We supply hospitals, hire pools and pharmacies with walking aids for people who are weak or unsteady after surgery or in old age.
We need a folding walking frame without wheels: four feet, two grips, open at the back, lifted or stepped forward by the user.

1. Users weigh up to 100 kg. The frame takes 1,000 N straight down, shared by the two grips, without a permanent bend.
2. A foot that catches on a door frame takes 50 N sideways without lasting damage.
3. Grip height adjusts without tools from 820 mm or lower to 950 mm or higher, in steps of 30 mm at most. Any catch yields to a thumb at 25 N or less.
4. Mass is 3 kg at most.
5. It passes a bathroom doorway 620 mm clear with at least 10 mm free on each side. It is no more than 600 mm from front to back, and leaves at least 380 mm between the grips.
6. The grips suit a hand 85 mm broad and are 28 to 42 mm thick.
7. It folds to 150 mm thick or less for a car boot. One hand frees it in one action, with 40 N at most, and it locks by itself when opened.
8. Some users lift the whole frame; others advance one side at a time. One frame serves both, with no tools or loose pieces to change over. A side can lead the other by at least 80 mm.
9. It takes the replacement rubber feet that clinics stock, made for 28 mm tube.
10. It lives in damp bathrooms and is wiped with disinfectant.
11. We expect 50,000 a year. This is a mid-priced product: cost matters, but returns cost more.
12. We cut, bend, machine, press, weld and paint metal in house. Regular suppliers cover castings, extrusions, plastics, rubber, springs, plating, anodising, textiles and fasteners.

The designer's answer:

**What the frame has to survive**

1. *Two load cases.* Straight down, each side takes 500 N at its grip, and the rear foot about 260 N of that. The harder case is the snag. A rear foot stands about 475 mm from the front leg, so 50 N sideways turns the side about that leg with 50 × 0.475 = 24 Nm.

**Three kilograms and a narrow door**

2. *Aluminium sides.* Each side is one arch of 6061-T6 tube, 25 × 1.2 mm: front leg, handrail, rear leg. As a beam resting on its corners, the handrail sees 34.6 Nm at the grip; over a section modulus of 509 mm³ that is 68 MPa, against a yield near 240. Steel tube loses on mass. Even with a 0.8 mm wall, the two arches would weigh 1.6 kg instead of 0.8 kg and bring the frame to about 3.4 kg.
3. *Stance.* The legs lean 6° fore and aft and 2.6° outward, and the sides stand parallel. With 1.5° of splay and the sides 2° open, all the weight on one grip at full height would tip the frame sideways on a slope of about 2.7° (46 mm of lever over 970 mm), short of the 3.5° usual for walking frames. Parallel sides cost 4 mm of lever but make room in the doorway for 1.1° more splay, which brings it to 46 − 4 + 18 = 60 mm, or 3.5°. Each degree adds 2 × 955 × sin 1° = 33 mm of width, so one more would make the frame wider than the doorway.
4. *Handrail length.* Corner to corner is 278 mm. Bends of 75 mm radius use 67.5 mm at each end. Between them fit the crossbar pivot, 76 mm from the front corner, and a 116 mm grip.
5. *Side brace.* A 22 × 1.2 mm aluminium tube ties the two legs of each side. Its ends are pressed shut and cupped round the legs, so that one rivet at each end is enough.

**Folding with one hand**

6. *Hinges at the front legs.* Each front leg turns in a sleeve, and both sides fold in behind a front bar. A catch at each hinge would need two actions. Instead, one crossbar between the handrails locks both sides.
7. *A telescoping crossbar.* Folding brings its pivots from 470 to about 320 mm apart. A bar with a knee in the middle would stick out √(235² − 160²) = 172 mm, more than the whole folded thickness allowed. So a 19 mm tube slides 150 mm into a 22 mm one. The outer tube has 155 mm of straight bore for it, which limits how far back the pivots can go. Because the legs splay, the bar stands up to 0.5° off square to its pivots while one side is folded. Holes of 8.2 mm on the 8 mm spacers would just bind there, so they are 8.4 mm.
8. *The lock.* A sprung 8 mm button in the inner tube jumps through a hole in the outer one when the sides are open. The snag puts 23.75 Nm / 75.5 mm = 315 N along the bar, or 33 MPa of bearing on a 1.2 mm wall. A moulded collar carries a tongue over the button; pressing its end pushes the button in.
9. *Room for the folded leg.* At the front bar's height, the first side's rear leg ends up to 24 mm ahead of the line between the hinges. The front bar is therefore bowed forward by 37.7 mm, and the crossbar runs 40 mm ahead of its pivots.

**Two ways of walking from one hinge**

10. *Two slots.* A button in the front leg stands out through a cross slot in the sleeve. The upper slot stops the side 0.5° past the locked position, so that the lock engages before the stop. Press both buttons, lift the front bar 18 mm, and they enter lower slots that allow 12° past open. The sides, front bar and crossbar then move as a parallelogram, and one side leads by 468 × sin 12° = 97 mm. Removable pins would do the same, but they get lost.
11. *Steel at the hinge.* The snag loads one button with 24 Nm / 13.75 mm = 1,745 N at the sleeve, 145 MPa on its 1.5 mm wall. Aluminium would soften at the welds to the front bar, so the sleeve is S355. The front bar is S235, which welds to it.
12. *A rest.* A washer riveted behind each front leg, 0.5 mm under the hinge, catches the front bar when the buttons are pressed.

**Four legs that stay equal**

13. *Holes, not clamps.* Clamps can be set unequal and can slip. Each leg has a sprung button, and a 28 × 1.2 mm extension slides over it with eight holes at 25.4 mm. The 28 mm size fits the stocked feet. At the tallest setting 62 mm still overlap, guided by a collar above and a plug below.

**Making 50,000 a year**

- Aluminium tubes: bent (all but the extensions) in the softer T4 temper, aged to T6, drilled and anodised. In the side frame, holes that face into the arch are pierced before bending, because the other leg later blocks the tool.
- Sleeves: sawn, grooved, slots drilled at their ends and milled between.
- Front bar: rolled, notched, vented, welded to the sleeves, painted.
- Bushes, collars and saddles in nylon, plugs in polyethylene, release in acetal, grips in TPE: injection moulded. The volume pays for a tool each.
- Feet: compression-moulded natural rubber, each with a loose stamped steel washer inside, which keeps the tube from cutting through.
- Buttons: cold headed and plated. Springs: hairpins of hard stainless strip.
- Pivot spacers: sawn steel tube, plated.
- Bought: M6 bolts and lock nuts, M5 washers, rivets.

**Order of assembly**

1. Weld the front bar to the sleeves, paint, snap on the bushes.
2. Stake the buttons to their springs. Slide the grips onto the handrails.
3. Pass the front legs through the sleeves and push in the hinge buttons.
4. Rivet on the rests and side braces; the press closes the brace ends round the legs.
5. Fit height buttons, plugs and the complete extensions.
6. Build the crossbar and hang it under the handrails. Each bolt clamps a spacer at 4 Nm, so the pivots stay free.
7. Check locking, folding, every height and level standing.

**Check against the brief**

1. 1,000 N on the grips: met by calculation, 68 MPa in the handrail, 17.9 Nm / 310 mm³ = 58 MPa at its pivot holes (173 at a threefold peak) and 260 / (8 × 1.2) = 27 MPa at a height button.
2. Snag: to be tested. The hinge button bears on the leg's wall with 2,000 N / (8 × 1.2 mm) = 208 MPa, against a yield near 240. By that measure the hole starts to stretch at about 58 N at the foot.
3. Height: met, 793 to 970 mm in steps of 25 mm. Thumb force: estimated at 16 N, to be tested.
4. Mass: met, 2.58 kg.
5. Doorway: met, 593 mm wide, so 13 mm free on each side. Depth: met, about 515 mm. Between grips: met, 429 mm.
6. Grips: met, 98 mm between flanges, 32 to 37 mm thick.
7. Folded thickness: estimated at 120 mm, to be tested. Release force: estimated at 19 N, to be tested. One hand, one action: met, one pad frees both sides. Self-locking: to be tested. The upper slots allow 2 × 75.5 × sin 0.5° = 1.3 mm past the lock, and the tolerances must be shown to fit in that; the lower ones allow 31 mm, so a quick pull may skip the hole. If it does, the crossbar needs a stop of its own.
8. Both gaits: met, 97 mm of lead.
9. Feet: met, 28 mm tube.
10. Damp and disinfectant: to be tested. The feet have no drain; each sole needs a hole.
11. Cost: not costed; quotes and shop times are needed first.
12. Trades: met, except that ageing to T6 is not among the listed trades. Extruders usually have the ovens, so the extrusion supplier must be asked to age the bent tubes.

Sideways, with all the weight on one grip at full height, the frame reaches the usual 3.5° by calculation, with next to nothing in hand and play left out, so it isn't shown. The 429 mm between grips leave room to set the handrails closer and splay the legs more. With one side a full step ahead, the splayed hinges raise one rear foot and lower the other by 475 × sin 12° × sin 2.6° = 4.5 mm each, so the frame can rock by 9 mm until the user's weight twists it level. If it doesn't settle, the hinges must stand more upright and the handrails be bent inward instead, since more splay adds to the rock. Before release a sample must be folded, tipped sideways at full height, loaded on one grip, and leaned on with either side a full step ahead.

Weak spots still open:
- The release suits a palm, not a fingertip. A lighter one could open under a resting hand. Even 19 N may yield to a leaning arm; the pad then needs a guard.
- Play in the hinges and crossbar pivots gives a lifted rear foot roughly 23 mm of free swing; the buyer has yet to say whether unsteady users can take that.
- The brace ends are closed round the legs after anodising, so the coating may craze there. If it corrodes, the ends must be cupped before anodising.
- Holes pierced before bending follow the bender's accuracy, which is why every frame is checked for level standing.

design.py (build123d, millimetres) builds the pieces and their assembly, and ends with product, the parts list, where each made piece names the folder of its shop programs. Its other words: bodies: what moves as one, the first standing still; joins: how the copies of a body hold; joints: a tree, each at 0 in the pose drawn; after: joints that move first; holds_by: the pair that keeps a setting, or hand, or load; lifted: off the floor for this move; stops: copies that meet at the end of a range; loops: pins that close a linkage; followers: pushed along until they touch; order: each copy with the way it comes from, and how far; show: about six seconds of the product at work; set: formed after fitting; comes_out: pulls right out; along: threaded on before the wire is fixed; limbs: a latch, tab or flap that bends as part of its piece; carries: the load of its use; yearly: how many are made in a year; spec: the ratings, loads, sizes and flows of such a product; turn: leaves its place by turning.

FILE: design.py
"""Folding aluminium walking frame: two arches hinged in a front brace, locked by a telescoping crossbar."""
from math import asin, atan, cos, degrees, hypot, pi, radians, sin, sqrt, tan

from build123d import *


# Stance. Depths run down a leg from the corner where its axis meets the handrail's.
WIDTH, RAIL, FLOOR = 468, 278, 955      # between the front corners; corner to corner; depth of the soles
LEAN, SPLAY, TOE = 6, 2.6, 0            # legs fore and aft; legs outward; sides open past parallel
LEFT, RIGHT = SIDES = (-1, 1)
WALL = 1.2                              # all aluminium tube

# Side frame, side brace, grip
LEG_D, LEG_BEND = 25, 75
LEG_END = 726                           # inside the extension
BRACE_D, BRACE_BEND, BRACE_DROP, BRACE_END = 22, 45, 370, 468
TAB = 28                                # each end is pressed shut and cupped round its leg
RIVET_D, RIVET_HOLE, RIVET_AT = 5, 5.2, 447
GRIP_L, GRIP_AT, FLUTES = 116, 147, 10
GRIP_R, GRIP_NECK, GRIP_FLANGE = 18.5, 16, 7      # radius of belly and flanges; of the necks; a flange's length

# Leg extension
EXT_D, EXT_TOP = 28, 664
HOLES, HOLE_PITCH, HOLE_D, BUTTON_AT = 8, 25.4, 8.4, 684
COLLAR_D, RING_H, LIP = 32.5, 16, 3
TIP_D, TIP_H, TIP_EDGE = 39, 34, 2
SOLE, WASHER_T, WASHER_HOLE = 9, 1.5, 8
PLUG_L, PLUG_HEAD, PLUG_WALL = 12, 2.5, 1.2
RIBS, RIB_PITCH, RIB_H, RIB_T = 3, 3, 1.6, 0.9      # of a plug
EXT_L = FLOOR - SOLE - WASHER_T - EXT_TOP

# Front brace
SLEEVE_D, SLEEVE_TOP, SLEEVE_L, BUSH_D = 29, 103, 186, 33
SLEEVE_WALL, BAR_WALL = 1.5, 1
MODE_AT, SLOT_PITCH = 244, 18
SWING, STEP = 91, 12                    # arc of the upper slot; how far the lower one lets a side step outward
OVERTRAVEL = 0.5                        # degrees that a side can open past the lock, so that the lock engages before the stop
REST_D, REST_T = 10, 1                  # washer riveted behind the leg, which catches the lower bush
REST_GAP = 0.5                          # under that bush, so that the mode button finds its slot first
BAR_H, BAR_T, BAR_R, BAR_BOW, BAR_AT = 40, 15, 7, 800, 189      # flat oval tube; radius of its bow; depth
VENT_D, VENT_AT = 3, 14                 # hole, and its angle from the middle of the bow

# Crossbar
OUTER_D, OUTER_BEND, INNER_D, INNER_BEND = 22, 45, 19, 38
PIVOT_AT, DROP = 76, 35                 # along the handrail; down the bolt
CRANK, CRANK_ANGLE, TAIL = 40, 55, 18   # the bar lies ahead of its pivots, so that a folded rear leg clears it
LOCK_AT = 10                            # right of the middle
MOUTH, INNER_END = -42, 19              # tube ends, from the lock button
SPACER_D, SPACER_WALL, SPACER_L, SPACER_HOLE = 8, 0.9, 61, 8.1      # the pivot that the bolt clamps; its hole in the handrail
BOLT_L = 70
SADDLE_D, SADDLE_BACK, SADDLE_WRAP, SADDLE_HOLE, PIVOT_PLAY = 20, 12.7, 4.5, 8.5, 0.2
EYE_HOLE = 8.4                          # loose on the spacer, since the splay tilts the bar on it as one side folds
NOSE, ROOT, WINDOW, HOOP_L = MOUTH - LIP, -40, -11, 7      # release collar, from the lock button
TONGUE_W, TONGUE_RISE, HOOP_RISE = 11, 3.5, 4.6
SLIT, KNEE, PAD_PRESSED, NUB_R = 1.2, -23, 9, 4      # the pressed tongue turns as if about the knee, by that angle

# Spring buttons
BUTTON_D, BUTTON_H, DOME = 8, 6.7, 1.8
CLOSE_HOLE = 8.2                        # guides a button
SPIGOT_D, STAKE_D, STAKE_H = 4.5, 6, 0.8
STRIP_W, STRIP_T, STRIP_BEND, ARM, OVERHANG = 10, 0.8, 4.8, 40, 6
SPRING_FREE = 14                        # degrees wider than it sits: 11 N hold a button out, 16 N press it in

# Fits, on diameter
PRESS, PLAY, CLEAR = 0.1, 0.2, 0.4
TIP_STRETCH, GRIP_STRETCH, RIB_SQUEEZE = 0.8, 2, 0.5
RING_LAND, RELEASE_LAND = 8, 14         # lengths of the moulded seats

# Bushes and collars snap into a groove with a bead all round; the release is keyed by a barb in a hole
GROOVE_AT, GROOVE_W, GROOVE_DEPTH, BEAD_H = 5, 2.5, 0.5, 0.45
SNAP_D, SNAP_AT = 5, 6
BARB_W, BARB_H, BARB_RAMP = 3.2, 0.6, 20
BARB_FACE = BARB_W / 2 - SNAP_AT

FLIP = Rot(180, 0, 0)
RIGHTWARD, LEFTWARD = Rot(0, 90, 0) * Rot(0, 0, -90), Rot(0, -90, 0) * Rot(0, 0, 90)      # z along the bar, y down

# Places in a side frame: z runs up the leg, y into the arch.
FRONT_LEG = Rot(-LEAN, 0, 0)
REAR_LEG = Pos(0, RAIL, 0) * Rot(0, 0, 180) * FRONT_LEG
ARCH = (FRONT_LEG, REAR_LEG)
PIVOT = Pos(0, PIVOT_AT, 0) * FRONT_LEG      # the bolt is parallel to the hinge, so that the crossbar can swing

# Places in the front brace, which leans so that the handrails are level.
HINGE = {s: Pos(s * WIDTH / 2, 0, 0) * Rot(0, -s * SPLAY, 0) for s in SIDES}
SIDE = {s: HINGE[s] * Rot(0, 0, -s * TOE) * FRONT_LEG.inverse() for s in SIDES}
EYE_AT = (SIDE[RIGHT] * PIVOT * Pos(0, 0, -DROP)).position
CRANK_RISE = degrees(asin(tan(radians(SPLAY)) / tan(radians(CRANK_ANGLE))))      # sets the cranks square to the bolts
CROSSBAR = Pos(0, EYE_AT.Y, EYE_AT.Z) * Rot(CRANK_RISE, 0, 0) * Pos(0, -CRANK, 0)
BOW_HALF = WIDTH / 2 + BAR_AT * tan(radians(SPLAY))
BOW_ANGLE = degrees(asin(BOW_HALF / BAR_BOW))
BOW_CENTRE = Pos(0, BAR_BOW * cos(radians(BOW_ANGLE)), -BAR_AT)
VENT = BOW_CENTRE * Rot(0, 0, VENT_AT) * Pos(0, -BAR_BOW, -BAR_H / 2)


def down(depth, y=0):
    return Pos(0, y, -depth)


def way(place, x=0, y=0, z=1):
    """A direction of that place, seen from outside it."""
    return (place * Pos(x, y, z)).position - place.position


def radial(depth):
    """On a tube's axis, with z pointing out through the wall along +y."""
    return down(depth) * Rot(-90, 0, 0)


def eye(s):
    """A pivot hole of the crossbar: x along the crank, z along the bolt."""
    crank = Vector(s * cos(radians(CRANK_ANGLE)), sin(radians(CRANK_ANGLE)), 0)
    return Plane((s * EYE_AT.X, CRANK, 0), x_dir=crank, z_dir=way(CROSSBAR.inverse() * HINGE[s])).location


def crank_path(s, end):
    corner = (s * (EYE_AT.X - CRANK / tan(radians(CRANK_ANGLE))), 0, 0)
    return [Vector(LOCK_AT + end, 0, 0), Vector(corner), (eye(s) * Pos(TAIL, 0, 0)).position]


def strip_seat(tube_d):
    """How far from the axis a spring's edges meet the bore."""
    return sqrt((tube_d / 2 - WALL) ** 2 - (STRIP_W / 2) ** 2)


FRAME_PATH = [(FRONT_LEG * down(LEG_END)).position, Vector(), Vector(0, RAIL, 0), (REAR_LEG * down(LEG_END)).position]
FRAME_HOLES = [*(leg * radial(BUTTON_AT) for leg in ARCH), FRONT_LEG * Rot(0, 0, 180) * radial(MODE_AT)]
REST_AT = SLEEVE_TOP + SLEEVE_L + LIP + REST_GAP + REST_D / 2
BRACE_OFFSET = (LEG_D + BRACE_D) / 2
BRACE_CORNER = BRACE_DROP / cos(radians(LEAN)) - BRACE_OFFSET * tan(radians(LEAN))
TAB_W, TAB_RUN = pi * (BRACE_D - WALL) / 2 + WALL, 1.2 * BRACE_D
DRAIN = radial(BRACE_END - TAB - TAB_RUN / 2) * Pos(0, 0, LEG_D / 2)      # at the foot of the brace's hollow, toward the leg
SLOTS = [(MODE_AT - SLEEVE_TOP, SWING), (MODE_AT + SLOT_PITCH - SLEEVE_TOP, SWING + 2 * (STEP - OVERTRAVEL))]
EXT_HOLES = [radial(BUTTON_AT - EXT_TOP + k * HOLE_PITCH) for k in range(HOLES)]
RAIL_SADDLE_BACK = DROP - SADDLE_BACK - PIVOT_PLAY
BASE = (Align.CENTER, Align.CENTER, Align.MIN)

# Tube ends: z points out of the tube.
LEG_ENDS = [leg * down(LEG_END) * FLIP for leg in ARCH]
SLEEVE_ENDS = [Pos(), down(SLEEVE_L) * FLIP]
INNER_ENDS = [Pos(LOCK_AT + INNER_END, 0, 0) * RIGHTWARD, eye(LEFT) * Pos(TAIL, 0, 0) * RIGHTWARD]
OUTER_ENDS = [Pos(LOCK_AT + MOUTH, 0, 0) * LEFTWARD, eye(RIGHT) * Pos(TAIL, 0, 0) * RIGHTWARD]
SNAP_HOLE = OUTER_ENDS[0] * radial(SNAP_AT)


def brace_path(end):
    front, rear = ([(leg * down(depth, BRACE_OFFSET)).position for depth in (end, BRACE_CORNER)] for leg in ARCH)
    return front + rear[::-1]


def bent_tube(points, bend, d):
    with BuildPart() as tube:
        with BuildLine():
            FilletPolyline(*points, radius=bend)
        with BuildSketch(Plane(points[0], z_dir=points[1] - points[0])):
            Circle(d / 2)
            Circle(d / 2 - WALL, mode=Mode.SUBTRACT)
        sweep()
    return tube.part


def make_side_frame():
    with BuildPart() as frame:
        add(bent_tube(FRAME_PATH, LEG_BEND, LEG_D))
        with Locations(*FRAME_HOLES):
            Cylinder(CLOSE_HOLE / 2, LEG_D, align=BASE, mode=Mode.SUBTRACT)
        with Locations(*(leg * radial(RIVET_AT) for leg in ARCH)):
            Cylinder(RIVET_HOLE / 2, 2 * LEG_D, mode=Mode.SUBTRACT)
        with Locations(PIVOT):
            Cylinder(SPACER_HOLE / 2, 2 * LEG_D, mode=Mode.SUBTRACT)
        with Locations(FRONT_LEG * radial(REST_AT)):
            Cylinder(RIVET_HOLE / 2, LEG_D, align=BASE, mode=Mode.SUBTRACT)
    return frame.part


def cupped(inset):
    """Sections of a brace's end, inset from its skin: shut and wrapped round the leg, and round again further up."""
    r, gap = LEG_D / 2 + WALL, max(WALL - inset, 0.05)
    wrap = degrees((TAB_W / 2 - WALL) / r)
    with BuildSketch() as shut:
        with BuildLine():
            inner, outer = CenterArc((0, 0), r - gap, 90, -wrap), CenterArc((0, 0), r + gap, 90 - wrap, wrap)
            TangentArc(inner @ 1, outer @ 0, tangent=inner % 1)
            mirror(about=Plane.YZ)
        make_face()
    with BuildSketch() as round_:
        with BuildLine():
            for start, size in ((-90, 25), (-65, 85), (20, 70)):
                CenterArc((0, BRACE_OFFSET), BRACE_D / 2 - inset, start, size)
            mirror(about=Plane.YZ)
        make_face()
    return shut.sketch, round_.sketch


def side_brace(sections):
    """A shallow arch. Each end runs out from round to a shut tab that lies on its leg."""
    tab, run = Plane(down(BRACE_END - TAB)), Plane(down(BRACE_END - TAB - TAB_RUN))
    skin, hollow = ([at * section for at, section in zip((tab, run), sections(inset))] for inset in (0, WALL))
    with BuildPart() as end:
        loft(skin)
        loft(hollow, mode=Mode.SUBTRACT)
        extrude(skin[0], amount=TAB, dir=(0, 0, -1))
        with Locations(radial(RIVET_AT)):
            Cylinder(RIVET_HOLE / 2, 2 * LEG_D, mode=Mode.SUBTRACT)
        with Locations(DRAIN):      # for the anodising bath
            Cylinder(VENT_D / 2, 6 * WALL, mode=Mode.SUBTRACT)
    with BuildPart() as brace:
        add(bent_tube(brace_path(BRACE_END - TAB - TAB_RUN), BRACE_BEND, BRACE_D))
        with Locations(*ARCH):
            add(end.part)
    return brace.part


def make_side_brace():
    return side_brace(cupped)


def make_grip():
    half, bore, flange = GRIP_L / 2, (LEG_D - GRIP_STRETCH) / 2, GRIP_FLANGE
    barrel = [(GRIP_NECK, -half + 2 * flange), (GRIP_R, 0), (GRIP_NECK, half - 2 * flange)]
    with BuildPart() as grip:
        with BuildSketch(Plane.XZ) as outline:
            with BuildLine():
                ThreePointArc(*barrel)
                for end, (r, z) in ((-1, barrel[0]), (1, barrel[2])):
                    Polyline((r, z), (r, end * (half - flange - 2)), (GRIP_R, end * (half - flange + 1)),
                             (GRIP_R, end * half), (bore, end * half), (bore, 0))
            make_face()
            fillet([v for v in outline.vertices() if v.X > GRIP_R - 0.1 and abs(v.Y) > half - flange], 2)
        revolve(axis=Axis.Z)
        with BuildPart(mode=Mode.PRIVATE) as flute:
            with BuildLine(Plane.XZ) as line:
                ThreePointArc((GRIP_NECK + 0.7, -half + flange + 4), (GRIP_R + 0.8, 0), (GRIP_NECK + 0.7, half - flange - 4))
            with BuildSketch(Plane(line.line @ 0, x_dir=(0, 1, 0), z_dir=line.line % 0)):
                Polygon((4.4, 0), (0.4, 2), (-0.4, 2), (-4.4, 0), (-0.4, -2), (0.4, -2))
            sweep()
        with PolarLocations(0, FLUTES, start_angle=180 / FLUTES):
            add(flute.part, mode=Mode.SUBTRACT)
    return grip.part


def grooved_tube(d, wall, length, ends):
    with BuildPart() as tube:
        with BuildSketch():
            Circle(d / 2)
            Circle(d / 2 - wall, mode=Mode.SUBTRACT)
        extrude(amount=-length)
        with BuildSketch(*(end * down(GROOVE_AT) for end in ends)):
            Circle(d)
            Circle(d / 2 - GROOVE_DEPTH, mode=Mode.SUBTRACT)
        extrude(amount=-GROOVE_W, mode=Mode.SUBTRACT)
    return tube.part


def make_extension():
    with BuildPart() as tube:
        add(grooved_tube(EXT_D, WALL, EXT_L, [Pos()]))
        with Locations(*EXT_HOLES):
            Cylinder(HOLE_D / 2, EXT_D, align=BASE, mode=Mode.SUBTRACT)
    return tube.part


def guide_ring(tube_d, d, play):
    """Caps a tube whose end lies at z = 0; its lip bears on the leg that runs in that tube."""
    bore, seat, bead, skirt, rim = (LEG_D + play) / 2, (tube_d - PRESS) / 2, tube_d / 2 - BEAD_H, (tube_d + CLEAR) / 2, LIP - RING_H
    with BuildPart() as ring:
        with BuildSketch(Plane.XY.offset(rim)):
            Circle(d / 2)
        extrude(amount=RING_H, taper=1)
        fillet(ring.edges().sort_by(Axis.Z)[-1], 1.2)
        with BuildSketch(Plane.XZ):      # lip with a lead-in, seat, bead and skirt
            Polygon((0, LIP), (bore, LIP), (bore + 0.04, 0.6), (bore + 0.5, 0), (seat, 0), (seat, -GROOVE_AT), (bead, -GROOVE_AT - 0.2),
                    (bead, -GROOVE_AT - 0.7), (seat, -GROOVE_AT - GROOVE_W), (skirt, -RING_LAND - 1), (skirt + 0.1, rim), (0, rim), align=None)
        revolve(axis=Axis.Z, mode=Mode.SUBTRACT)
    return ring.part


def make_collar():
    return guide_ring(EXT_D, COLLAR_D, CLEAR)      # passes over the leg plug


def make_bush():
    return guide_ring(SLEEVE_D, BUSH_D, PLAY)


def make_tip():
    r, socket = TIP_D / 2, (EXT_D - TIP_STRETCH) / 2
    with BuildPart() as tip:
        with BuildSketch(Plane.XZ) as outline:
            Polygon((0, 0), (r, 0), (r, 11), (r - 1.8, TIP_H - 6), (socket + 1.8, TIP_H), (socket, TIP_H), (socket, SOLE), (0, SOLE), align=None)
            fillet([v for v in outline.vertices() if v.X > r - 2], TIP_EDGE)
        revolve(axis=Axis.Z)
        with BuildSketch():      # tread
            Circle(14)
            Circle(11, mode=Mode.SUBTRACT)
            Circle(6)
        extrude(amount=2, mode=Mode.SUBTRACT)
    return tip.part


def make_tip_washer():
    with BuildPart() as washer:
        with BuildSketch():
            Circle(EXT_D / 2)
            Circle(WASHER_HOLE / 2, mode=Mode.SUBTRACT)
        extrude(amount=WASHER_T)
    return washer.part


def plug(tube_d):
    """Is pushed into a tube whose end lies at z = 0, which bends its thin ribs back. Where that end runs in a wider tube, the head guides it."""
    head, bore = (tube_d + PLAY) / 2, tube_d / 2 - WALL
    neck, shank, rib = bore + PRESS / 2, bore - RIB_H, RIB_H + RIB_SQUEEZE / 2
    with BuildPart() as cup:
        with BuildSketch(Plane.XZ):
            with BuildLine():
                Polyline((0, PLUG_HEAD), (0, PLUG_HEAD - PLUG_WALL), (shank - PLUG_WALL - 0.1, 0.6), (shank - PLUG_WALL + 0.1, -PLUG_L),
                         (shank, 0.3 - PLUG_L), (shank, -1.5), (neck, -1), (neck, 0), (head, 0.05), (head, PLUG_WALL))
                TangentArc((0, PLUG_HEAD), (head, PLUG_WALL), tangent=(1, 0))
            make_face()
            with Locations(*((shank, 1 + k * RIB_PITCH - PLUG_L) for k in range(RIBS))):
                Polygon((0, -0.3), (rib, 0), (rib, RIB_T), (0, RIB_T + 0.1), align=None)
        revolve(axis=Axis.Z)
    return cup.part


def make_leg_plug():
    return plug(LEG_D)


def make_outer_plug():
    return plug(OUTER_D)


def make_inner_plug():
    return plug(INNER_D)


def make_sleeve():
    """The upper slot ends with the side open (fixed mode); the lower one lets it step (reciprocal mode)."""
    with BuildPart() as sleeve:
        add(grooved_tube(SLEEVE_D, SLEEVE_WALL, SLEEVE_L, SLEEVE_ENDS), rotation=(0, 0, 45))
        for depth, arc in SLOTS:
            with BuildSketch(Plane.XZ.rotated((0, 0, 90 - arc / 2))):
                with Locations((SLEEVE_D / 2, -depth)):
                    Rectangle(SLEEVE_D / 2, HOLE_D)
            revolve(axis=Axis.Z, revolution_arc=arc, mode=Mode.SUBTRACT)
            with Locations(*(Rot(0, 0, end * arc / 2) * radial(depth) for end in SIDES)):
                Cylinder(HOLE_D / 2, SLEEVE_D, align=BASE, mode=Mode.SUBTRACT)
    return sleeve.part


def make_front_bar():
    with BuildPart() as bar:
        with BuildSketch(Plane(BOW_CENTRE * Rot(0, 0, -90 - BOW_ANGLE) * Pos(BAR_BOW, 0, 0) * Rot(90, 0, 0))):
            RectangleRounded(BAR_T, BAR_H, BAR_R)
            RectangleRounded(BAR_T - 2 * BAR_WALL, BAR_H - 2 * BAR_WALL, BAR_R - BAR_WALL, mode=Mode.SUBTRACT)
        revolve(axis=Axis(BOW_CENTRE), revolution_arc=2 * BOW_ANGLE)
        with Locations(*(HINGE[s] * down(BAR_AT) for s in SIDES)):
            Cylinder(SLEEVE_D / 2, 2 * BAR_H, mode=Mode.SUBTRACT)
        with Locations(VENT):
            Cylinder(VENT_D / 2, BAR_T / 2, mode=Mode.SUBTRACT)
    return bar.part


def crossbar_tube(s, d, bend, end):
    with BuildPart() as tube:
        add(bent_tube(crank_path(s, end), bend, d))
        with Locations(eye(s)):
            Cylinder(EYE_HOLE / 2, 2 * d, mode=Mode.SUBTRACT)
        with Locations((LOCK_AT, 0, 0)):
            Cylinder(CLOSE_HOLE / 2, d, align=BASE, mode=Mode.SUBTRACT)
    return tube.part


def make_outer_bar():
    with BuildPart() as tube:
        add(crossbar_tube(RIGHT, OUTER_D, OUTER_BEND, MOUTH))
        with Locations(SNAP_HOLE):
            Cylinder(SNAP_D / 2, OUTER_D, align=BASE, mode=Mode.SUBTRACT)
    return tube.part


def make_inner_bar():
    return crossbar_tube(LEFT, INNER_D, INNER_BEND, INNER_END)


def make_spacer():
    """The pivot. The bolt's head and the nut seat square on its ends, so that tightening loads neither tube nor saddle."""
    with BuildPart() as spacer:
        with BuildSketch():
            Circle(SPACER_D / 2)
            Circle(SPACER_D / 2 - SPACER_WALL, mode=Mode.SUBTRACT)
        extrude(amount=-SPACER_L)
    return spacer.part


def saddle(tube_d, back, slant=0):
    """A cored washer, flat at z = 0, with a seat for a tube along x whose axis lies at z = back."""
    height = back - tube_d / 2 + SADDLE_WRAP
    with BuildPart() as washer:
        with BuildSketch():
            Circle(SADDLE_D / 2)
        extrude(amount=height, taper=1)
        with BuildSketch(Plane.XZ):      # coring round a boss
            Polygon((6, 1.5), (7.8, 1.5), (8, height), (5.8, height), align=None)
        revolve(axis=Axis.Z, mode=Mode.SUBTRACT)
        with Locations(Pos(0, 0, back) * Rot(0, 90 - slant, 0)):
            Cylinder(tube_d / 2, 2 * SADDLE_D, mode=Mode.SUBTRACT)
        Cone(SADDLE_HOLE / 2, SADDLE_HOLE / 2 + 0.15, height, align=BASE, mode=Mode.SUBTRACT)
    return washer.part


def make_rail_saddle():
    return saddle(LEG_D, RAIL_SADDLE_BACK, LEAN)


def make_outer_saddle():
    return saddle(OUTER_D, SADDLE_BACK)


def make_inner_saddle():
    return saddle(INNER_D, SADDLE_BACK)


def under_tongue(x):
    return x, OUTER_D / 2 + 1 + SLIT + (x - ROOT) * tan(radians(TONGUE_RISE))


NUB_AT = strip_seat(INNER_D) + BUTTON_H + 0.2      # just clear of the lock button
TONGUE = Pos(KNEE, 0, under_tongue(KNEE)[1]) * Rot(0, -TONGUE_RISE, 0)


def release_cores():
    """The hollows of the release: the nose, which guides the inner tube and is notched down to the barb; the seat and the hoop's opening."""
    r, mouth = OUTER_D / 2, Pos(MOUTH, 0, 0) * LEFTWARD
    with BuildPart() as nose:
        with BuildSketch(mouth):
            Circle((INNER_D + CLEAR) / 2)
        extrude(amount=LIP, taper=-1)
        with BuildSketch(Plane(mouth).offset(BARB_FACE)):
            with Locations((0, r + 0.1)):
                Rectangle(BARB_W, 4, align=(Align.CENTER, Align.MAX))
        extrude(amount=LIP - BARB_FACE, taper=-1)
    with BuildPart() as bore:
        with BuildSketch(mouth):
            Circle((OUTER_D - PRESS) / 2)
        extrude(amount=-RELEASE_LAND)
        with BuildSketch(Plane(mouth).offset(-RELEASE_LAND)):      # the skirt clears the tube
            Circle((OUTER_D + CLEAR) / 2)
        extrude(amount=RELEASE_LAND + MOUTH - HOOP_L, taper=-0.6)
        with BuildSketch(Plane.YZ.offset(-0.5)):
            with Locations((0, (HOOP_RISE - 0.5) / 2)):
                SlotCenterToCenter(HOOP_RISE - 0.5, OUTER_D + 1.2, rotation=90)
        extrude(amount=HOOP_L + 0.5, taper=-1)
        with BuildSketch(Plane(mouth * Rot(90, 90, 0))):      # barb
            Polygon((r + BARB_H / 2, BARB_FACE), (r - BARB_H, BARB_FACE), (r - BARB_H, BARB_FACE - 1),
                    (r + BARB_H / 2, BARB_FACE - 1 - 1.5 * BARB_H / tan(radians(BARB_RAMP))), align=None)
        extrude(amount=BARB_W / 2, both=True, mode=Mode.SUBTRACT)
        add(nose.part, mode=Mode.SUBTRACT)
    return [nose.part, bore.part]

def make_release():
    """A collar on the outer tube's mouth. Its tongue ends in a hoop, whose top is the pad: a palm presses it down onto the tube,
    and the nub under it pushes the lock button in. The hoop's bottom keeps the tongue from being torn up."""
    r = OUTER_D / 2
    with BuildPart() as release:
        for x, wall, rise in ((NOSE, 1.4, 0.2), (ROOT, 1.7, 2.3), (WINDOW, 2.3, 4), (0, 2.3, HOOP_RISE + 0.5), (HOOP_L, 2.3, HOOP_RISE)):
            with BuildSketch(Plane.YZ.offset(x)):
                with Locations((0, rise / 2)):
                    SlotCenterToCenter(rise, OUTER_D + 2 * wall, rotation=90)
        loft(ruled=True)
        with BuildSketch(Plane.XZ):      # window, and the slit that frees the tongue
            Polygon((WINDOW, -2 * r), (0, -2 * r), under_tongue(0), under_tongue(ROOT), (ROOT, r + 1), (WINDOW, r + 1.3), align=None)
        extrude(amount=2 * r, both=True, taper=-1, mode=Mode.SUBTRACT)
        with BuildSketch(Plane(TONGUE * down(SLIT / 2))):      # lands on the tongue's edges
            with Locations(*((ROOT - KNEE, s * (TONGUE_W + r) / 2) for s in SIDES)):
                Rectangle(-ROOT - 0.5, r, align=(Align.MIN, Align.CENTER))
        extrude(amount=r, mode=Mode.SUBTRACT)
        add(release_cores(), mode=Mode.SUBTRACT)
        with Locations((0, 0, NUB_AT)):      # nub
            Sphere(NUB_R, arc_size2=-10, align=BASE)
    return release.part


def button(tail_d, tail_h):
    """Stands on its spring at z = 0."""
    with BuildPart() as pin:
        with BuildSketch(Plane.XZ):
            with BuildLine():
                Polyline((0, BUTTON_H), (0, -STRIP_T - tail_h), (tail_d / 2, -STRIP_T - tail_h), (tail_d / 2, -STRIP_T),
                         *[(SPIGOT_D / 2, -STRIP_T)] * (tail_d > SPIGOT_D), (SPIGOT_D / 2, 0), (BUTTON_D / 2, 0), (BUTTON_D / 2, BUTTON_H - DOME))
                TangentArc((0, BUTTON_H), (BUTTON_D / 2, BUTTON_H - DOME), tangent=(1, 0))
            make_face()
        revolve(axis=Axis.Z)
    return pin.part


def make_button():
    return button(STAKE_D, STAKE_H)


def spring_opening(tube_d):
    """The angle between a spring's arms when it sits in that tube."""
    outer = STRIP_BEND + STRIP_T
    return degrees(asin((2 * strip_seat(tube_d) - outer) / hypot(ARM, outer)) - atan(outer / ARM))


def spring(tube_d):
    """A hairpin of strip. The button stands on z = 0; the fold lies toward -y, and the free arm bears on the far wall."""
    outer, opening = STRIP_BEND + STRIP_T, spring_opening(tube_d)
    with BuildPart() as hairpin:
        with BuildSketch(Plane.YZ):
            with BuildLine():
                arm = Line((OVERHANG, 0), (-ARM, 0))
                fold = JernArc(arm @ 1, arm % 1, outer, 180 - opening)
                PolarLine(fold @ 1, ARM, direction=fold % 1)
                offset(amount=STRIP_T, side=Side.LEFT)
            make_face()
        extrude(amount=STRIP_W / 2, both=True)
        Cylinder(SPIGOT_D / 2 + 0.05, 4 * STRIP_T, mode=Mode.SUBTRACT)
    return hairpin.part


def make_leg_spring():
    return spring(LEG_D)


def make_lock_spring():
    return spring(INNER_D)


def make_bolt():
    with BuildPart() as bolt:      # ISO 7380 M6, class 10.9
        with BuildSketch(Plane.XZ):
            with BuildLine():
                Polyline((2.1, 3.3), (0, 3.3), (0, -BOLT_L), (3, -BOLT_L), (3, 0), (5.25, 0), (5.25, 0.5))
                RadiusArc((5.25, 0.5), (2.1, 3.3), -5.6)
            make_face()
        revolve(axis=Axis.Z)
        with BuildSketch(Plane.XY.offset(3.3)):
            RegularPolygon(2, 6, major_radius=False)
        extrude(amount=-2, mode=Mode.SUBTRACT)
    return bolt.part


def make_nut():
    with BuildPart() as nut:      # ISO 7040 M6
        with BuildSketch():
            RegularPolygon(5, 6, major_radius=False)
        extrude(amount=5.2)
        Cylinder(4.7, 7, align=BASE)
        Hole(3)
    return nut.part


def make_washer():
    with BuildPart() as washer:      # ISO 7089 M5
        Cylinder(REST_D / 2, REST_T, align=BASE)
        Hole(2.65)
    return washer.part


def make_rest_rivet():
    """As set: the head lies on the washer, and the shank is bulged inside the leg."""
    r, bulge = RIVET_D / 2, 3.3
    inside = sqrt((LEG_D / 2 - WALL) ** 2 - bulge ** 2) - LEG_D / 2 - REST_T
    with BuildPart() as rivet:      # ISO 15977, 5 mm
        with BuildSketch(Plane.XZ):
            with BuildLine():
                TangentArc((1.4, 1.5), (4.7, 0.5), tangent=(1, 0))
                Polyline((4.7, 0.5), (4.7, 0), (r, 0), (r, inside), (bulge, inside), (bulge, inside - 2), (r, inside - 4),
                         (0, inside - 4), (0, 0), (1.4, 0), (1.4, 1.5))
            make_face()
        revolve(axis=Axis.Z)
    return rivet.part


RIVET_GRIP = LEG_D + 2 * WALL


def make_rivet():
    """As set: the head lies on the leg, and the hollow end is rolled over on the brace, which spares the tube."""
    r, bore, end = RIVET_D / 2, 1.75, -RIVET_GRIP
    with BuildPart() as rivet:      # DIN 6791, 5 mm
        with BuildSketch(Plane.XZ):
            with BuildLine():
                TangentArc((0, 1.5), (5, 0.5), tangent=(1, 0))
                Polyline((5, 0.5), (5, 0), (r, 0), (r, end), (4, end))
                ThreePointArc((4, end), ((4 + bore) / 2, end - 1.1), (bore, end))
                Polyline((bore, end), (bore, end + 1.5), (0, end + 2.5), (0, 1.5))
            make_face()
        revolve(axis=Axis.Z)
    return rivet.part


# Places on the floor.
rail = way(SIDE[RIGHT], 0, 1, 0)
LEVEL = Rot(-degrees(atan(rail.Z / rail.Y)), 0, 0)
upright = way(LEVEL * HINGE[RIGHT]).Z
HEIGHT = (FLOOR - TIP_EDGE) * upright + (TIP_D / 2 - TIP_EDGE) * sqrt(1 - upright ** 2) + TIP_EDGE
FRONT = Pos(0, 0, HEIGHT) * LEVEL
sides = [FRONT * SIDE[s] for s in SIDES]
legs = [side * leg for side in sides for leg in ARCH]      # left front, left rear, right front, right rear
pivots = [side * PIVOT for side in sides]
# Locked open, the crossbar holds each side just short of its stop, where the mode button bears on its hole and on the end of its slot.
HOLE_SLACK, SLOT_SLACK = degrees((CLOSE_HOLE - BUTTON_D) / LEG_D), degrees((HOLE_D - BUTTON_D) / SLEEVE_D)
sleeves = [FRONT * HINGE[s] * Rot(0, 0, 180 + s * (SWING / 2 - TOE + HOLE_SLACK + SLOT_SLACK - OVERTRAVEL)) * down(SLEEVE_TOP) for s in SIDES]
modes = [leg * Rot(0, 0, 180 + s * HOLE_SLACK) * radial(MODE_AT) for s, leg in zip(SIDES, legs[::2])]
rests = [leg * radial(REST_AT) * Pos(0, 0, LEG_D / 2) for leg in legs[::2]]
crossbar = FRONT * CROSSBAR
lock = crossbar * Pos(LOCK_AT, 0, 0)
eyes = [crossbar * eye(s) for s in SIDES]
SEAT = Pos(0, 0, strip_seat(LEG_D))
catches = [*(leg * radial(BUTTON_AT) * SEAT for leg in legs), *(at * SEAT for at in modes),
           lock * Rot(0, 0, -90) * Pos(0, 0, strip_seat(INNER_D))]      # four for height, two for mode, the lock
NUT_AT = DROP + SADDLE_BACK + PIVOT_PLAY
heads = [at * down(NUT_AT - SPACER_L) for at in pivots]

if __name__ == "__main__":
    frame, brace, grip, extension, collar, bush = make_side_frame(), make_side_brace(), make_grip(), make_extension(), make_collar(), make_bush()
    tip, tip_washer, leg_plug, inner_plug, sleeve = make_tip(), make_tip_washer(), make_leg_plug(), make_inner_plug(), make_sleeve()
    rail_saddle, inner_saddle, outer_saddle = make_rail_saddle(), make_inner_saddle(), make_outer_saddle()
    pin, leg_spring, bolt, nut, rivet = make_button(), make_leg_spring(), make_bolt(), make_nut(), make_rivet()
    spacer, washer, rest_rivet = make_spacer(), make_washer(), make_rest_rivet()
    assembly = Compound(children=[
        FRONT * make_front_bar(),  # Front bar-1
        *[at * sleeve for at in sleeves],  # Sleeve
        *[at * end * bush for at in sleeves for end in SLEEVE_ENDS],  # Bush
        *[at * frame for at in sides],  # Side frame
        *[at * brace for at in sides],  # Side brace
        *[at * Pos(0, GRIP_AT, 0) * Rot(90, 0, 0) * grip for at in sides],  # Grip
        *[at * down(RIVET_AT, -LEG_D / 2) * Rot(90, 0, 0) * rivet for at in legs],  # Rivet
        *[at * end * leg_plug for at in sides for end in LEG_ENDS],  # Leg plug
        *[at * down(EXT_TOP) * extension for at in legs],  # Extension
        *[at * down(EXT_TOP) * collar for at in legs],  # Collar
        *[at * down(FLOOR) * tip for at in legs],  # Tip
        *[at * down(FLOOR - SOLE) * tip_washer for at in legs],  # Tip washer
        *[at * pin for at in catches],  # Button
        *[at * leg_spring for at in catches[:6]],  # Leg spring
        catches[6] * make_lock_spring(),  # Lock spring-1
        crossbar * make_inner_bar(),  # Inner bar-1
        crossbar * make_outer_bar(),  # Outer bar-1
        lock * make_release(),  # Release-1
        *[crossbar * end * inner_plug for end in INNER_ENDS],  # Inner plug
        crossbar * OUTER_ENDS[1] * make_outer_plug(),  # Outer plug-1
        *[at * down(RAIL_SADDLE_BACK) * Rot(0, 0, 90) * rail_saddle for at in pivots],  # Rail saddle
        *[eyes[0] * turn * down(SADDLE_BACK) * inner_saddle for turn in (FLIP, Pos())],  # Inner saddle
        *[eyes[1] * turn * down(SADDLE_BACK) * outer_saddle for turn in (FLIP, Pos())],  # Outer saddle
        *[at * spacer for at in heads],  # Spacer
        *[at * bolt for at in heads],  # Bolt
        *[at * down(NUT_AT) * FLIP * nut for at in pivots],  # Nut
        *[at * washer for at in rests],  # Washer
        *[at * Pos(0, 0, REST_T) * rest_rivet for at in rests],  # Rest rivet
    ])


def made(folder, material, finish, **more):
    return {"folder": folder, "material": material, "finish": finish, **more}


def copies(name, *numbers):
    return [f"{name}-{n}" for n in numbers]


def on_side(n):
    """What turns with side n (1 left, 2 right); its legs are 2n - 1 and 2n."""
    both = (2 * n - 1, 2 * n)
    return [*(f"{name}-{n}" for name in ("Side frame", "Side brace", "Grip", "Rail saddle", "Spacer", "Bolt", "Nut", "Washer", "Rest rivet")),
            *copies("Rivet", *both), *copies("Leg plug", *both),
            *copies("Leg spring", *both, n + 4), *copies("Button", *both, n + 4)]


def axis(place, x=0, y=0, z=1):
    return {"at": place.position, "axis": way(place, x, y, z)}


def put(name, place, travel, x=0, y=0, z=1):
    return {"put": [name], "from": way(place, x, y, z), "travel": travel}


def catch_in(n, spring_copy, length):
    """Stakes button n to its spring and pushes both along the tube until the button springs into its hole."""
    at = catches[n - 1]
    return [{"group": f"catch {n}", "steps": [{"put": [spring_copy]}, put(f"Button-{n}", at, 10)]},
            {"put": [f"@catch {n}"], "path": [way(at, 0, 0, -BUTTON_H + 0.6), way(at, 0, length + ARM + 10, 0)]}]


def raised(by):
    """The front brace stands that much higher on both legs."""
    return {f"{hand} fold.slide": by for hand in HANDS.values()}


def folded(left, right):
    return {"left fold.turn": left, "right fold.turn": right, **raised(0), "pivot.tilt": 0}


def stepped(left, by=SLOT_PITCH):
    """The locked crossbar takes the right side along."""
    return {"left fold.turn": left, "telescope": 0, **raised(by), "pivot.lean": 0}


def legs_in(by):
    return {f"{leg} leg": by for leg in LEGS}


def held_in(n):
    """A thumb holds button n in while the outer tube goes over it."""
    return {"aside": {f"Button-{n}": way(catches[n - 1], 0, 0, -PUSH)}}


PUSH = 4.6                              # a button's travel
PRESSED = degrees(PUSH / ARM)
FOLD, SECOND_FOLD, STROKE = 92, 84, 150.6      # folded flat, 120 mm deep
OVERRUN = 31                            # of the unlocked crossbar, with both sides stepped outward
RETRACT = EXT_TOP - LIP - BRACE_END
LEGS = ["left front", "left rear", "right front", "right rear"]
CATCHES = [*(f"{leg} button" for leg in LEGS), "left mode button", "right mode button", "lock button"]
SPRINGS = [*copies("Leg spring", *range(1, 7)), "Lock spring-1"]
HANDS = {1: "left", 2: "right"}
UNLOCKED = {"pad": PAD_PRESSED}
MODE_OUT, MODE_IN = (dict.fromkeys(CATCHES[4:6], by) for by in (0, PRESSED))
TUBE, SILVER, BLACK, RED = "aluminium 6061-T6", "aluminium", "black plastic", "#2e0609 paint"
product = {
    "name": "Folding walking frame",
    "yearly": 50000,
    "pieces": {
        "Front bar": made("front_bar", "mild steel S235", RED),
        "Sleeve": made("sleeve", "structural steel S355", RED),
        "Bush": made("bush", "PA6", BLACK),
        "Collar": made("collar", "PA6", BLACK),
        "Side frame": made("side_frame", TUBE, SILVER),
        "Side brace": made("side_brace", TUBE, SILVER, set=True),
        "Extension": made("extension", TUBE, SILVER),
        "Inner bar": made("inner_bar", TUBE, SILVER),
        "Outer bar": made("outer_bar", TUBE, SILVER),
        "Grip": made("grip", "TPE", "black rubber"),
        "Tip": made("tip", "rubber NR", "black rubber"),
        "Tip washer": made("tip_washer", "galvanised steel DX51D", "zinc steel"),
        "Leg plug": made("leg_plug", "HDPE", "light grey plastic", flexible=True),
        "Inner plug": made("inner_plug", "HDPE", "light grey plastic", flexible=True),
        "Outer plug": made("outer_plug", "HDPE", "light grey plastic", flexible=True),
        "Button": made("button", "cold-heading steel C10C", "nickel", set=True),
        "Leg spring": made("leg_spring", "stainless spring steel 301", "stainless steel", flexible=True),
        "Lock spring": made("lock_spring", "stainless spring steel 301", "stainless steel", flexible=True),
        "Release": made("release", "acetal (POM)", BLACK),
        "Rail saddle": made("rail_saddle", "PA6", BLACK),
        "Inner saddle": made("inner_saddle", "PA6", BLACK),
        "Outer saddle": made("outer_saddle", "PA6", BLACK),
        "Spacer": made("spacer", "structural steel S355", "zinc steel"),
        "Rest rivet": {"bought": f"blind rivet ISO 15977 {RIVET_D} x 8", "material": "aluminium 5052-H32", "finish": SILVER, "grams": 1, "set": True},
        "Washer": {"bought": "ISO7089 M5"},
        "Rivet": {"bought": f"semi-tubular rivet DIN 6791 {RIVET_D} x 30", "material": "cold-heading steel C10C", "finish": "zinc steel", "grams": 5, "set": True},
        "Bolt": {"bought": f"ISO7380 M6x{BOLT_L}", "finish": "zinc steel"},
        "Nut": {"bought": "ISO7040 M6"},      # tightened to 4 Nm on the spacer; its nylon ring locks it
    },
    "bodies": {
        "front": ["Front bar-1", *copies("Sleeve", 1, 2), *copies("Bush", 1, 2, 3, 4)],
        **{hand: on_side(n) for n, hand in HANDS.items()},
        **{leg: [f"{name}-{n}" for name in ("Extension", "Collar", "Tip", "Tip washer")] for n, leg in enumerate(LEGS, 1)},
        "inner": ["Inner bar-1", "Lock spring-1", "Button-7", *copies("Inner plug", 1, 2), *copies("Inner saddle", 1, 2)],
        "outer": ["Outer bar-1", "Release-1", "Outer plug-1", *copies("Outer saddle", 1, 2)],
    },
    "joins": [
        *(["Front bar-1", f"Sleeve-{n}", "weld"] for n in HANDS),      # TIG fillet all round
        *([f"Bush-{n}", f"Sleeve-{(n + 1) // 2}", "snap"] for n in range(1, 5)),
        *([f"Grip-{n}", f"Side frame-{n}", "press"] for n in HANDS),
        *([f"Rivet-{n}", f"Side brace-{(n + 1) // 2}", "stake"] for n in range(1, 5)),
        *([f"Leg plug-{n}", f"Side frame-{(n + 1) // 2}", "press"] for n in range(1, 5)),
        *([f"Collar-{n}", f"Extension-{n}", "snap"] for n in range(1, 5)),
        *([f"Tip-{n}", f"{name}-{n}", "press"] for name in ("Tip washer", "Extension") for n in range(1, 5)),
        *([f"Button-{n}", hairpin, "stake"] for n, hairpin in enumerate(SPRINGS, 1)),
        *([f"Rest rivet-{n}", f"Side frame-{n}", "stake"] for n in HANDS),
        *([f"Inner plug-{n}", "Inner bar-1", "press"] for n in (1, 2)),
        ["Outer plug-1", "Outer bar-1", "press"],
        ["Release-1", "Outer bar-1", "snap"],
    ],
    "joints": [
        # Each front leg turns in its sleeve. The pad frees it to fold; the mode button frees it to slide to the lower slot, where it also steps outward.
        # One side alone folds to SECOND_FOLD, and goes home to FOLD as the other comes in.
        *({"name": f"{hand} fold", "type": "turn-slide", "on": "front", "moves": hand, **axis(legs[2 * n - 2], z=-1),
           "about": way(legs[2 * n - 2], z=SIDES[n - 1]), "range": {"turn": [-STEP, FOLD], "slide": [-REST_GAP, SLOT_PITCH]},
           "after": {**UNLOCKED, **MODE_IN, f"{hand} fold.slide": SLOT_PITCH, f"{HANDS[3 - n]} fold.turn": 0, "pivot.tilt": 0, "pivot.lean": 0},
           "lifted": True, "holds_by": [f"Button-{n + 4}", f"Sleeve-{n}"]} for n, hand in HANDS.items()),
        {"name": "pivot", "type": "ball", "on": "left", "moves": "inner", **axis(eyes[0]),      # a hinge whose play takes up the splay
         "range": {"tilt": [-0.6, 0.6], "lean": [-0.6, 0.6], "turn": [-20, 100]}},
        {"name": "telescope", "type": "slide", "on": "inner", "moves": "outer", **axis(lock, -1, 0, 0), "range": [-OVERRUN, STROKE],
         "after": {**UNLOCKED, **raised(SLOT_PITCH), "pivot.tilt": 0}, "holds_by": ["Button-7", "Outer bar-1"]},
        *({"name": f"{leg} leg", "type": "slide", "on": leg.split()[0], "moves": leg, **axis(legs[k] * down(EXT_TOP)), "range": [0, RETRACT],
           "comes_out": True, "lifted": True, "holds_by": [f"Button-{k + 1}", f"Extension-{k + 1}"]} for k, leg in enumerate(LEGS)),
    ],
    "loops": [{"between": ["outer", "right"], "type": "ball", **axis(eyes[1])}],      # the other hinge, with the same play
    "limbs": [      # springs and tongue bend along their length
        *({"name": name, "of": SPRINGS[k], "box": [[-STRIP_W, 1 - ARM, -2 * STRIP_T], [STRIP_W, 2 * OVERHANG, 1]], "with": [f"Button-{k + 1}"],
           **axis(catches[k] * Pos(0, -ARM, DOME), -1, 0, 0), "range": [0, PRESSED]} for k, name in enumerate(CATCHES)),
        {"name": "pad", "of": "Release-1", "box": [[WINDOW + 0.3, -OUTER_D, -OUTER_D], [HOOP_L + 1, OUTER_D, OUTER_D]],
         **axis(lock * TONGUE, 0, 1, 0), "range": [0, PAD_PRESSED]},
    ],
    "followers": [
        # A height button's shank locks its leg; a thumb presses it in before the extension can ride over its dome
        *({"joint": f"{leg} button", "between": [f"Button-{n}", f"Extension-{n}"], "toward": -1} for n, leg in enumerate(LEGS, 1)),
        {"joint": "lock button", "between": ["Button-7", "pad", "Outer bar-1"], "toward": -1},
    ],
    "stops": [
        *({"joint": f"{hand} fold.slide", "at": -REST_GAP, "between": [f"Washer-{n}", f"Bush-{2 * n}"]} for n, hand in HANDS.items()),
        *({"joint": f"{leg} leg", "at": RETRACT, "between": [f"Collar-{n}", f"Side brace-{(n + 1) // 2}"]} for n, leg in enumerate(LEGS, 1)),
    ],
    "order": [
        {"put": ["Front bar-1"]},      # welded to the sleeves and painted before the bushes go on
        *(put(f"Sleeve-{n}", sleeves[n - 1], SLEEVE_L) for n in HANDS),
        *(put(f"Bush-{n}", sleeves[(n - 1) // 2], 20, z=1 if n % 2 else -1) for n in range(1, 5)),
        *(step for n, hand in HANDS.items() for step in (
            {"group": hand, "steps": [{"put": [f"Side frame-{n}"]}, {"put": [f"Grip-{n}"], "along": f"Side frame-{n}"}]},
            put(f"@{hand}", legs[2 * n - 2], LEG_END - SLEEVE_TOP + 10),
            *catch_in(n + 4, SPRINGS[n + 3], LEG_END - MODE_AT),
            put(f"Washer-{n}", rests[n - 1], 10), put(f"Rest rivet-{n}", rests[n - 1], 15),
            put(f"Side brace-{n}", sides[n - 1], 40, SIDES[n - 1], 0, 0))),      # laid in the jig from the side; the riveting press closes its tabs round the legs
        *(step for n, at in enumerate(legs, 1) for step in (
            put(f"Rivet-{n}", at, 35, 0, -1, 0),
            *catch_in(n, SPRINGS[n - 1], LEG_END - BUTTON_AT),
            put(f"Leg plug-{n}", at, 20, z=-1),
            {"group": f"extension {n}", "steps": [
                {"put": [f"Tip-{n}"]}, put(f"Tip washer-{n}", at, 30), put(f"Extension-{n}", at, 30), put(f"Collar-{n}", at, 20)]},
            put(f"@extension {n}", at, 80, z=-1) | held_in(n))),
        {"group": "crossbar", "steps": [
            {"put": ["Inner bar-1"]},
            *catch_in(7, "Lock spring-1", INNER_END),
            put("Inner plug-1", lock, 20, 1, 0, 0),
            put("Inner plug-2", eyes[0], 20, 1, 0, 0),
            {"group": "outer tube", "steps": [
                {"put": ["Outer bar-1"]}, put("Release-1", lock, 60, -1, 0, 0), put("Outer plug-1", eyes[1], 20, 1, 0, 0)]},
            put("@outer tube", lock, 80, 1, 0, 0) | held_in(7)]},
        *(put(f"Rail saddle-{n}", at, 20, z=-1) for n, at in enumerate(pivots, 1)),
        *(put(f"{name} saddle-1", at, 50, z=-1) for name, at in zip(("Inner", "Outer"), pivots)),
        put("@crossbar", FRONT, 30, z=-1),
        *(put(f"{name}-{n}", at, BOLT_L + 5) for name in ("Spacer", "Bolt") for n, at in enumerate(pivots, 1)),
        *(put(name, at, 30, z=-1) for n, (at, tube) in enumerate(zip(pivots, ("Inner", "Outer")), 1) for name in (f"{tube} saddle-2", f"Nut-{n}")),
    ],
    "show": [
        # Folding
        {"move": UNLOCKED, "seconds": 0.2},
        {"move": folded(SECOND_FOLD, 0), "seconds": 0.6},
        {"move": folded(SECOND_FOLD, 60), "seconds": 0.4},
        {"move": folded(FOLD, SECOND_FOLD), "seconds": 0.4},
        {"move": {"pad": 0}, "seconds": 0.3},
        {"move": folded(SECOND_FOLD, 60), "seconds": 0.3},
        {"move": folded(SECOND_FOLD, 0), "seconds": 0.3},
        {"move": folded(0, 0), "seconds": 0.5},
        # Stepping
        {"move": MODE_IN, "seconds": 0.1},
        {"move": stepped(0.4), "seconds": 0.3},
        {"move": MODE_OUT, "seconds": 0.1},
        {"move": stepped(1 - STEP), "seconds": 0.4},
        {"move": stepped(STEP), "seconds": 0.6},
        {"move": stepped(0.4), "seconds": 0.3},
        {"move": MODE_IN, "seconds": 0.1},
        {"move": stepped(0, 0), "seconds": 0.2},
        {"move": MODE_OUT, "seconds": 0.1},
        # Height
        {"move": legs_in((HOLES - 1) * HOLE_PITCH), "seconds": 0.8},
        {"move": legs_in(0), "seconds": 0.6},
    ],
    "carries": [{"on": copies("Grip", 1, 2), "newtons": 1000}],
    "spec": {"size": [593, 515, 970], "grams": 2580},
}
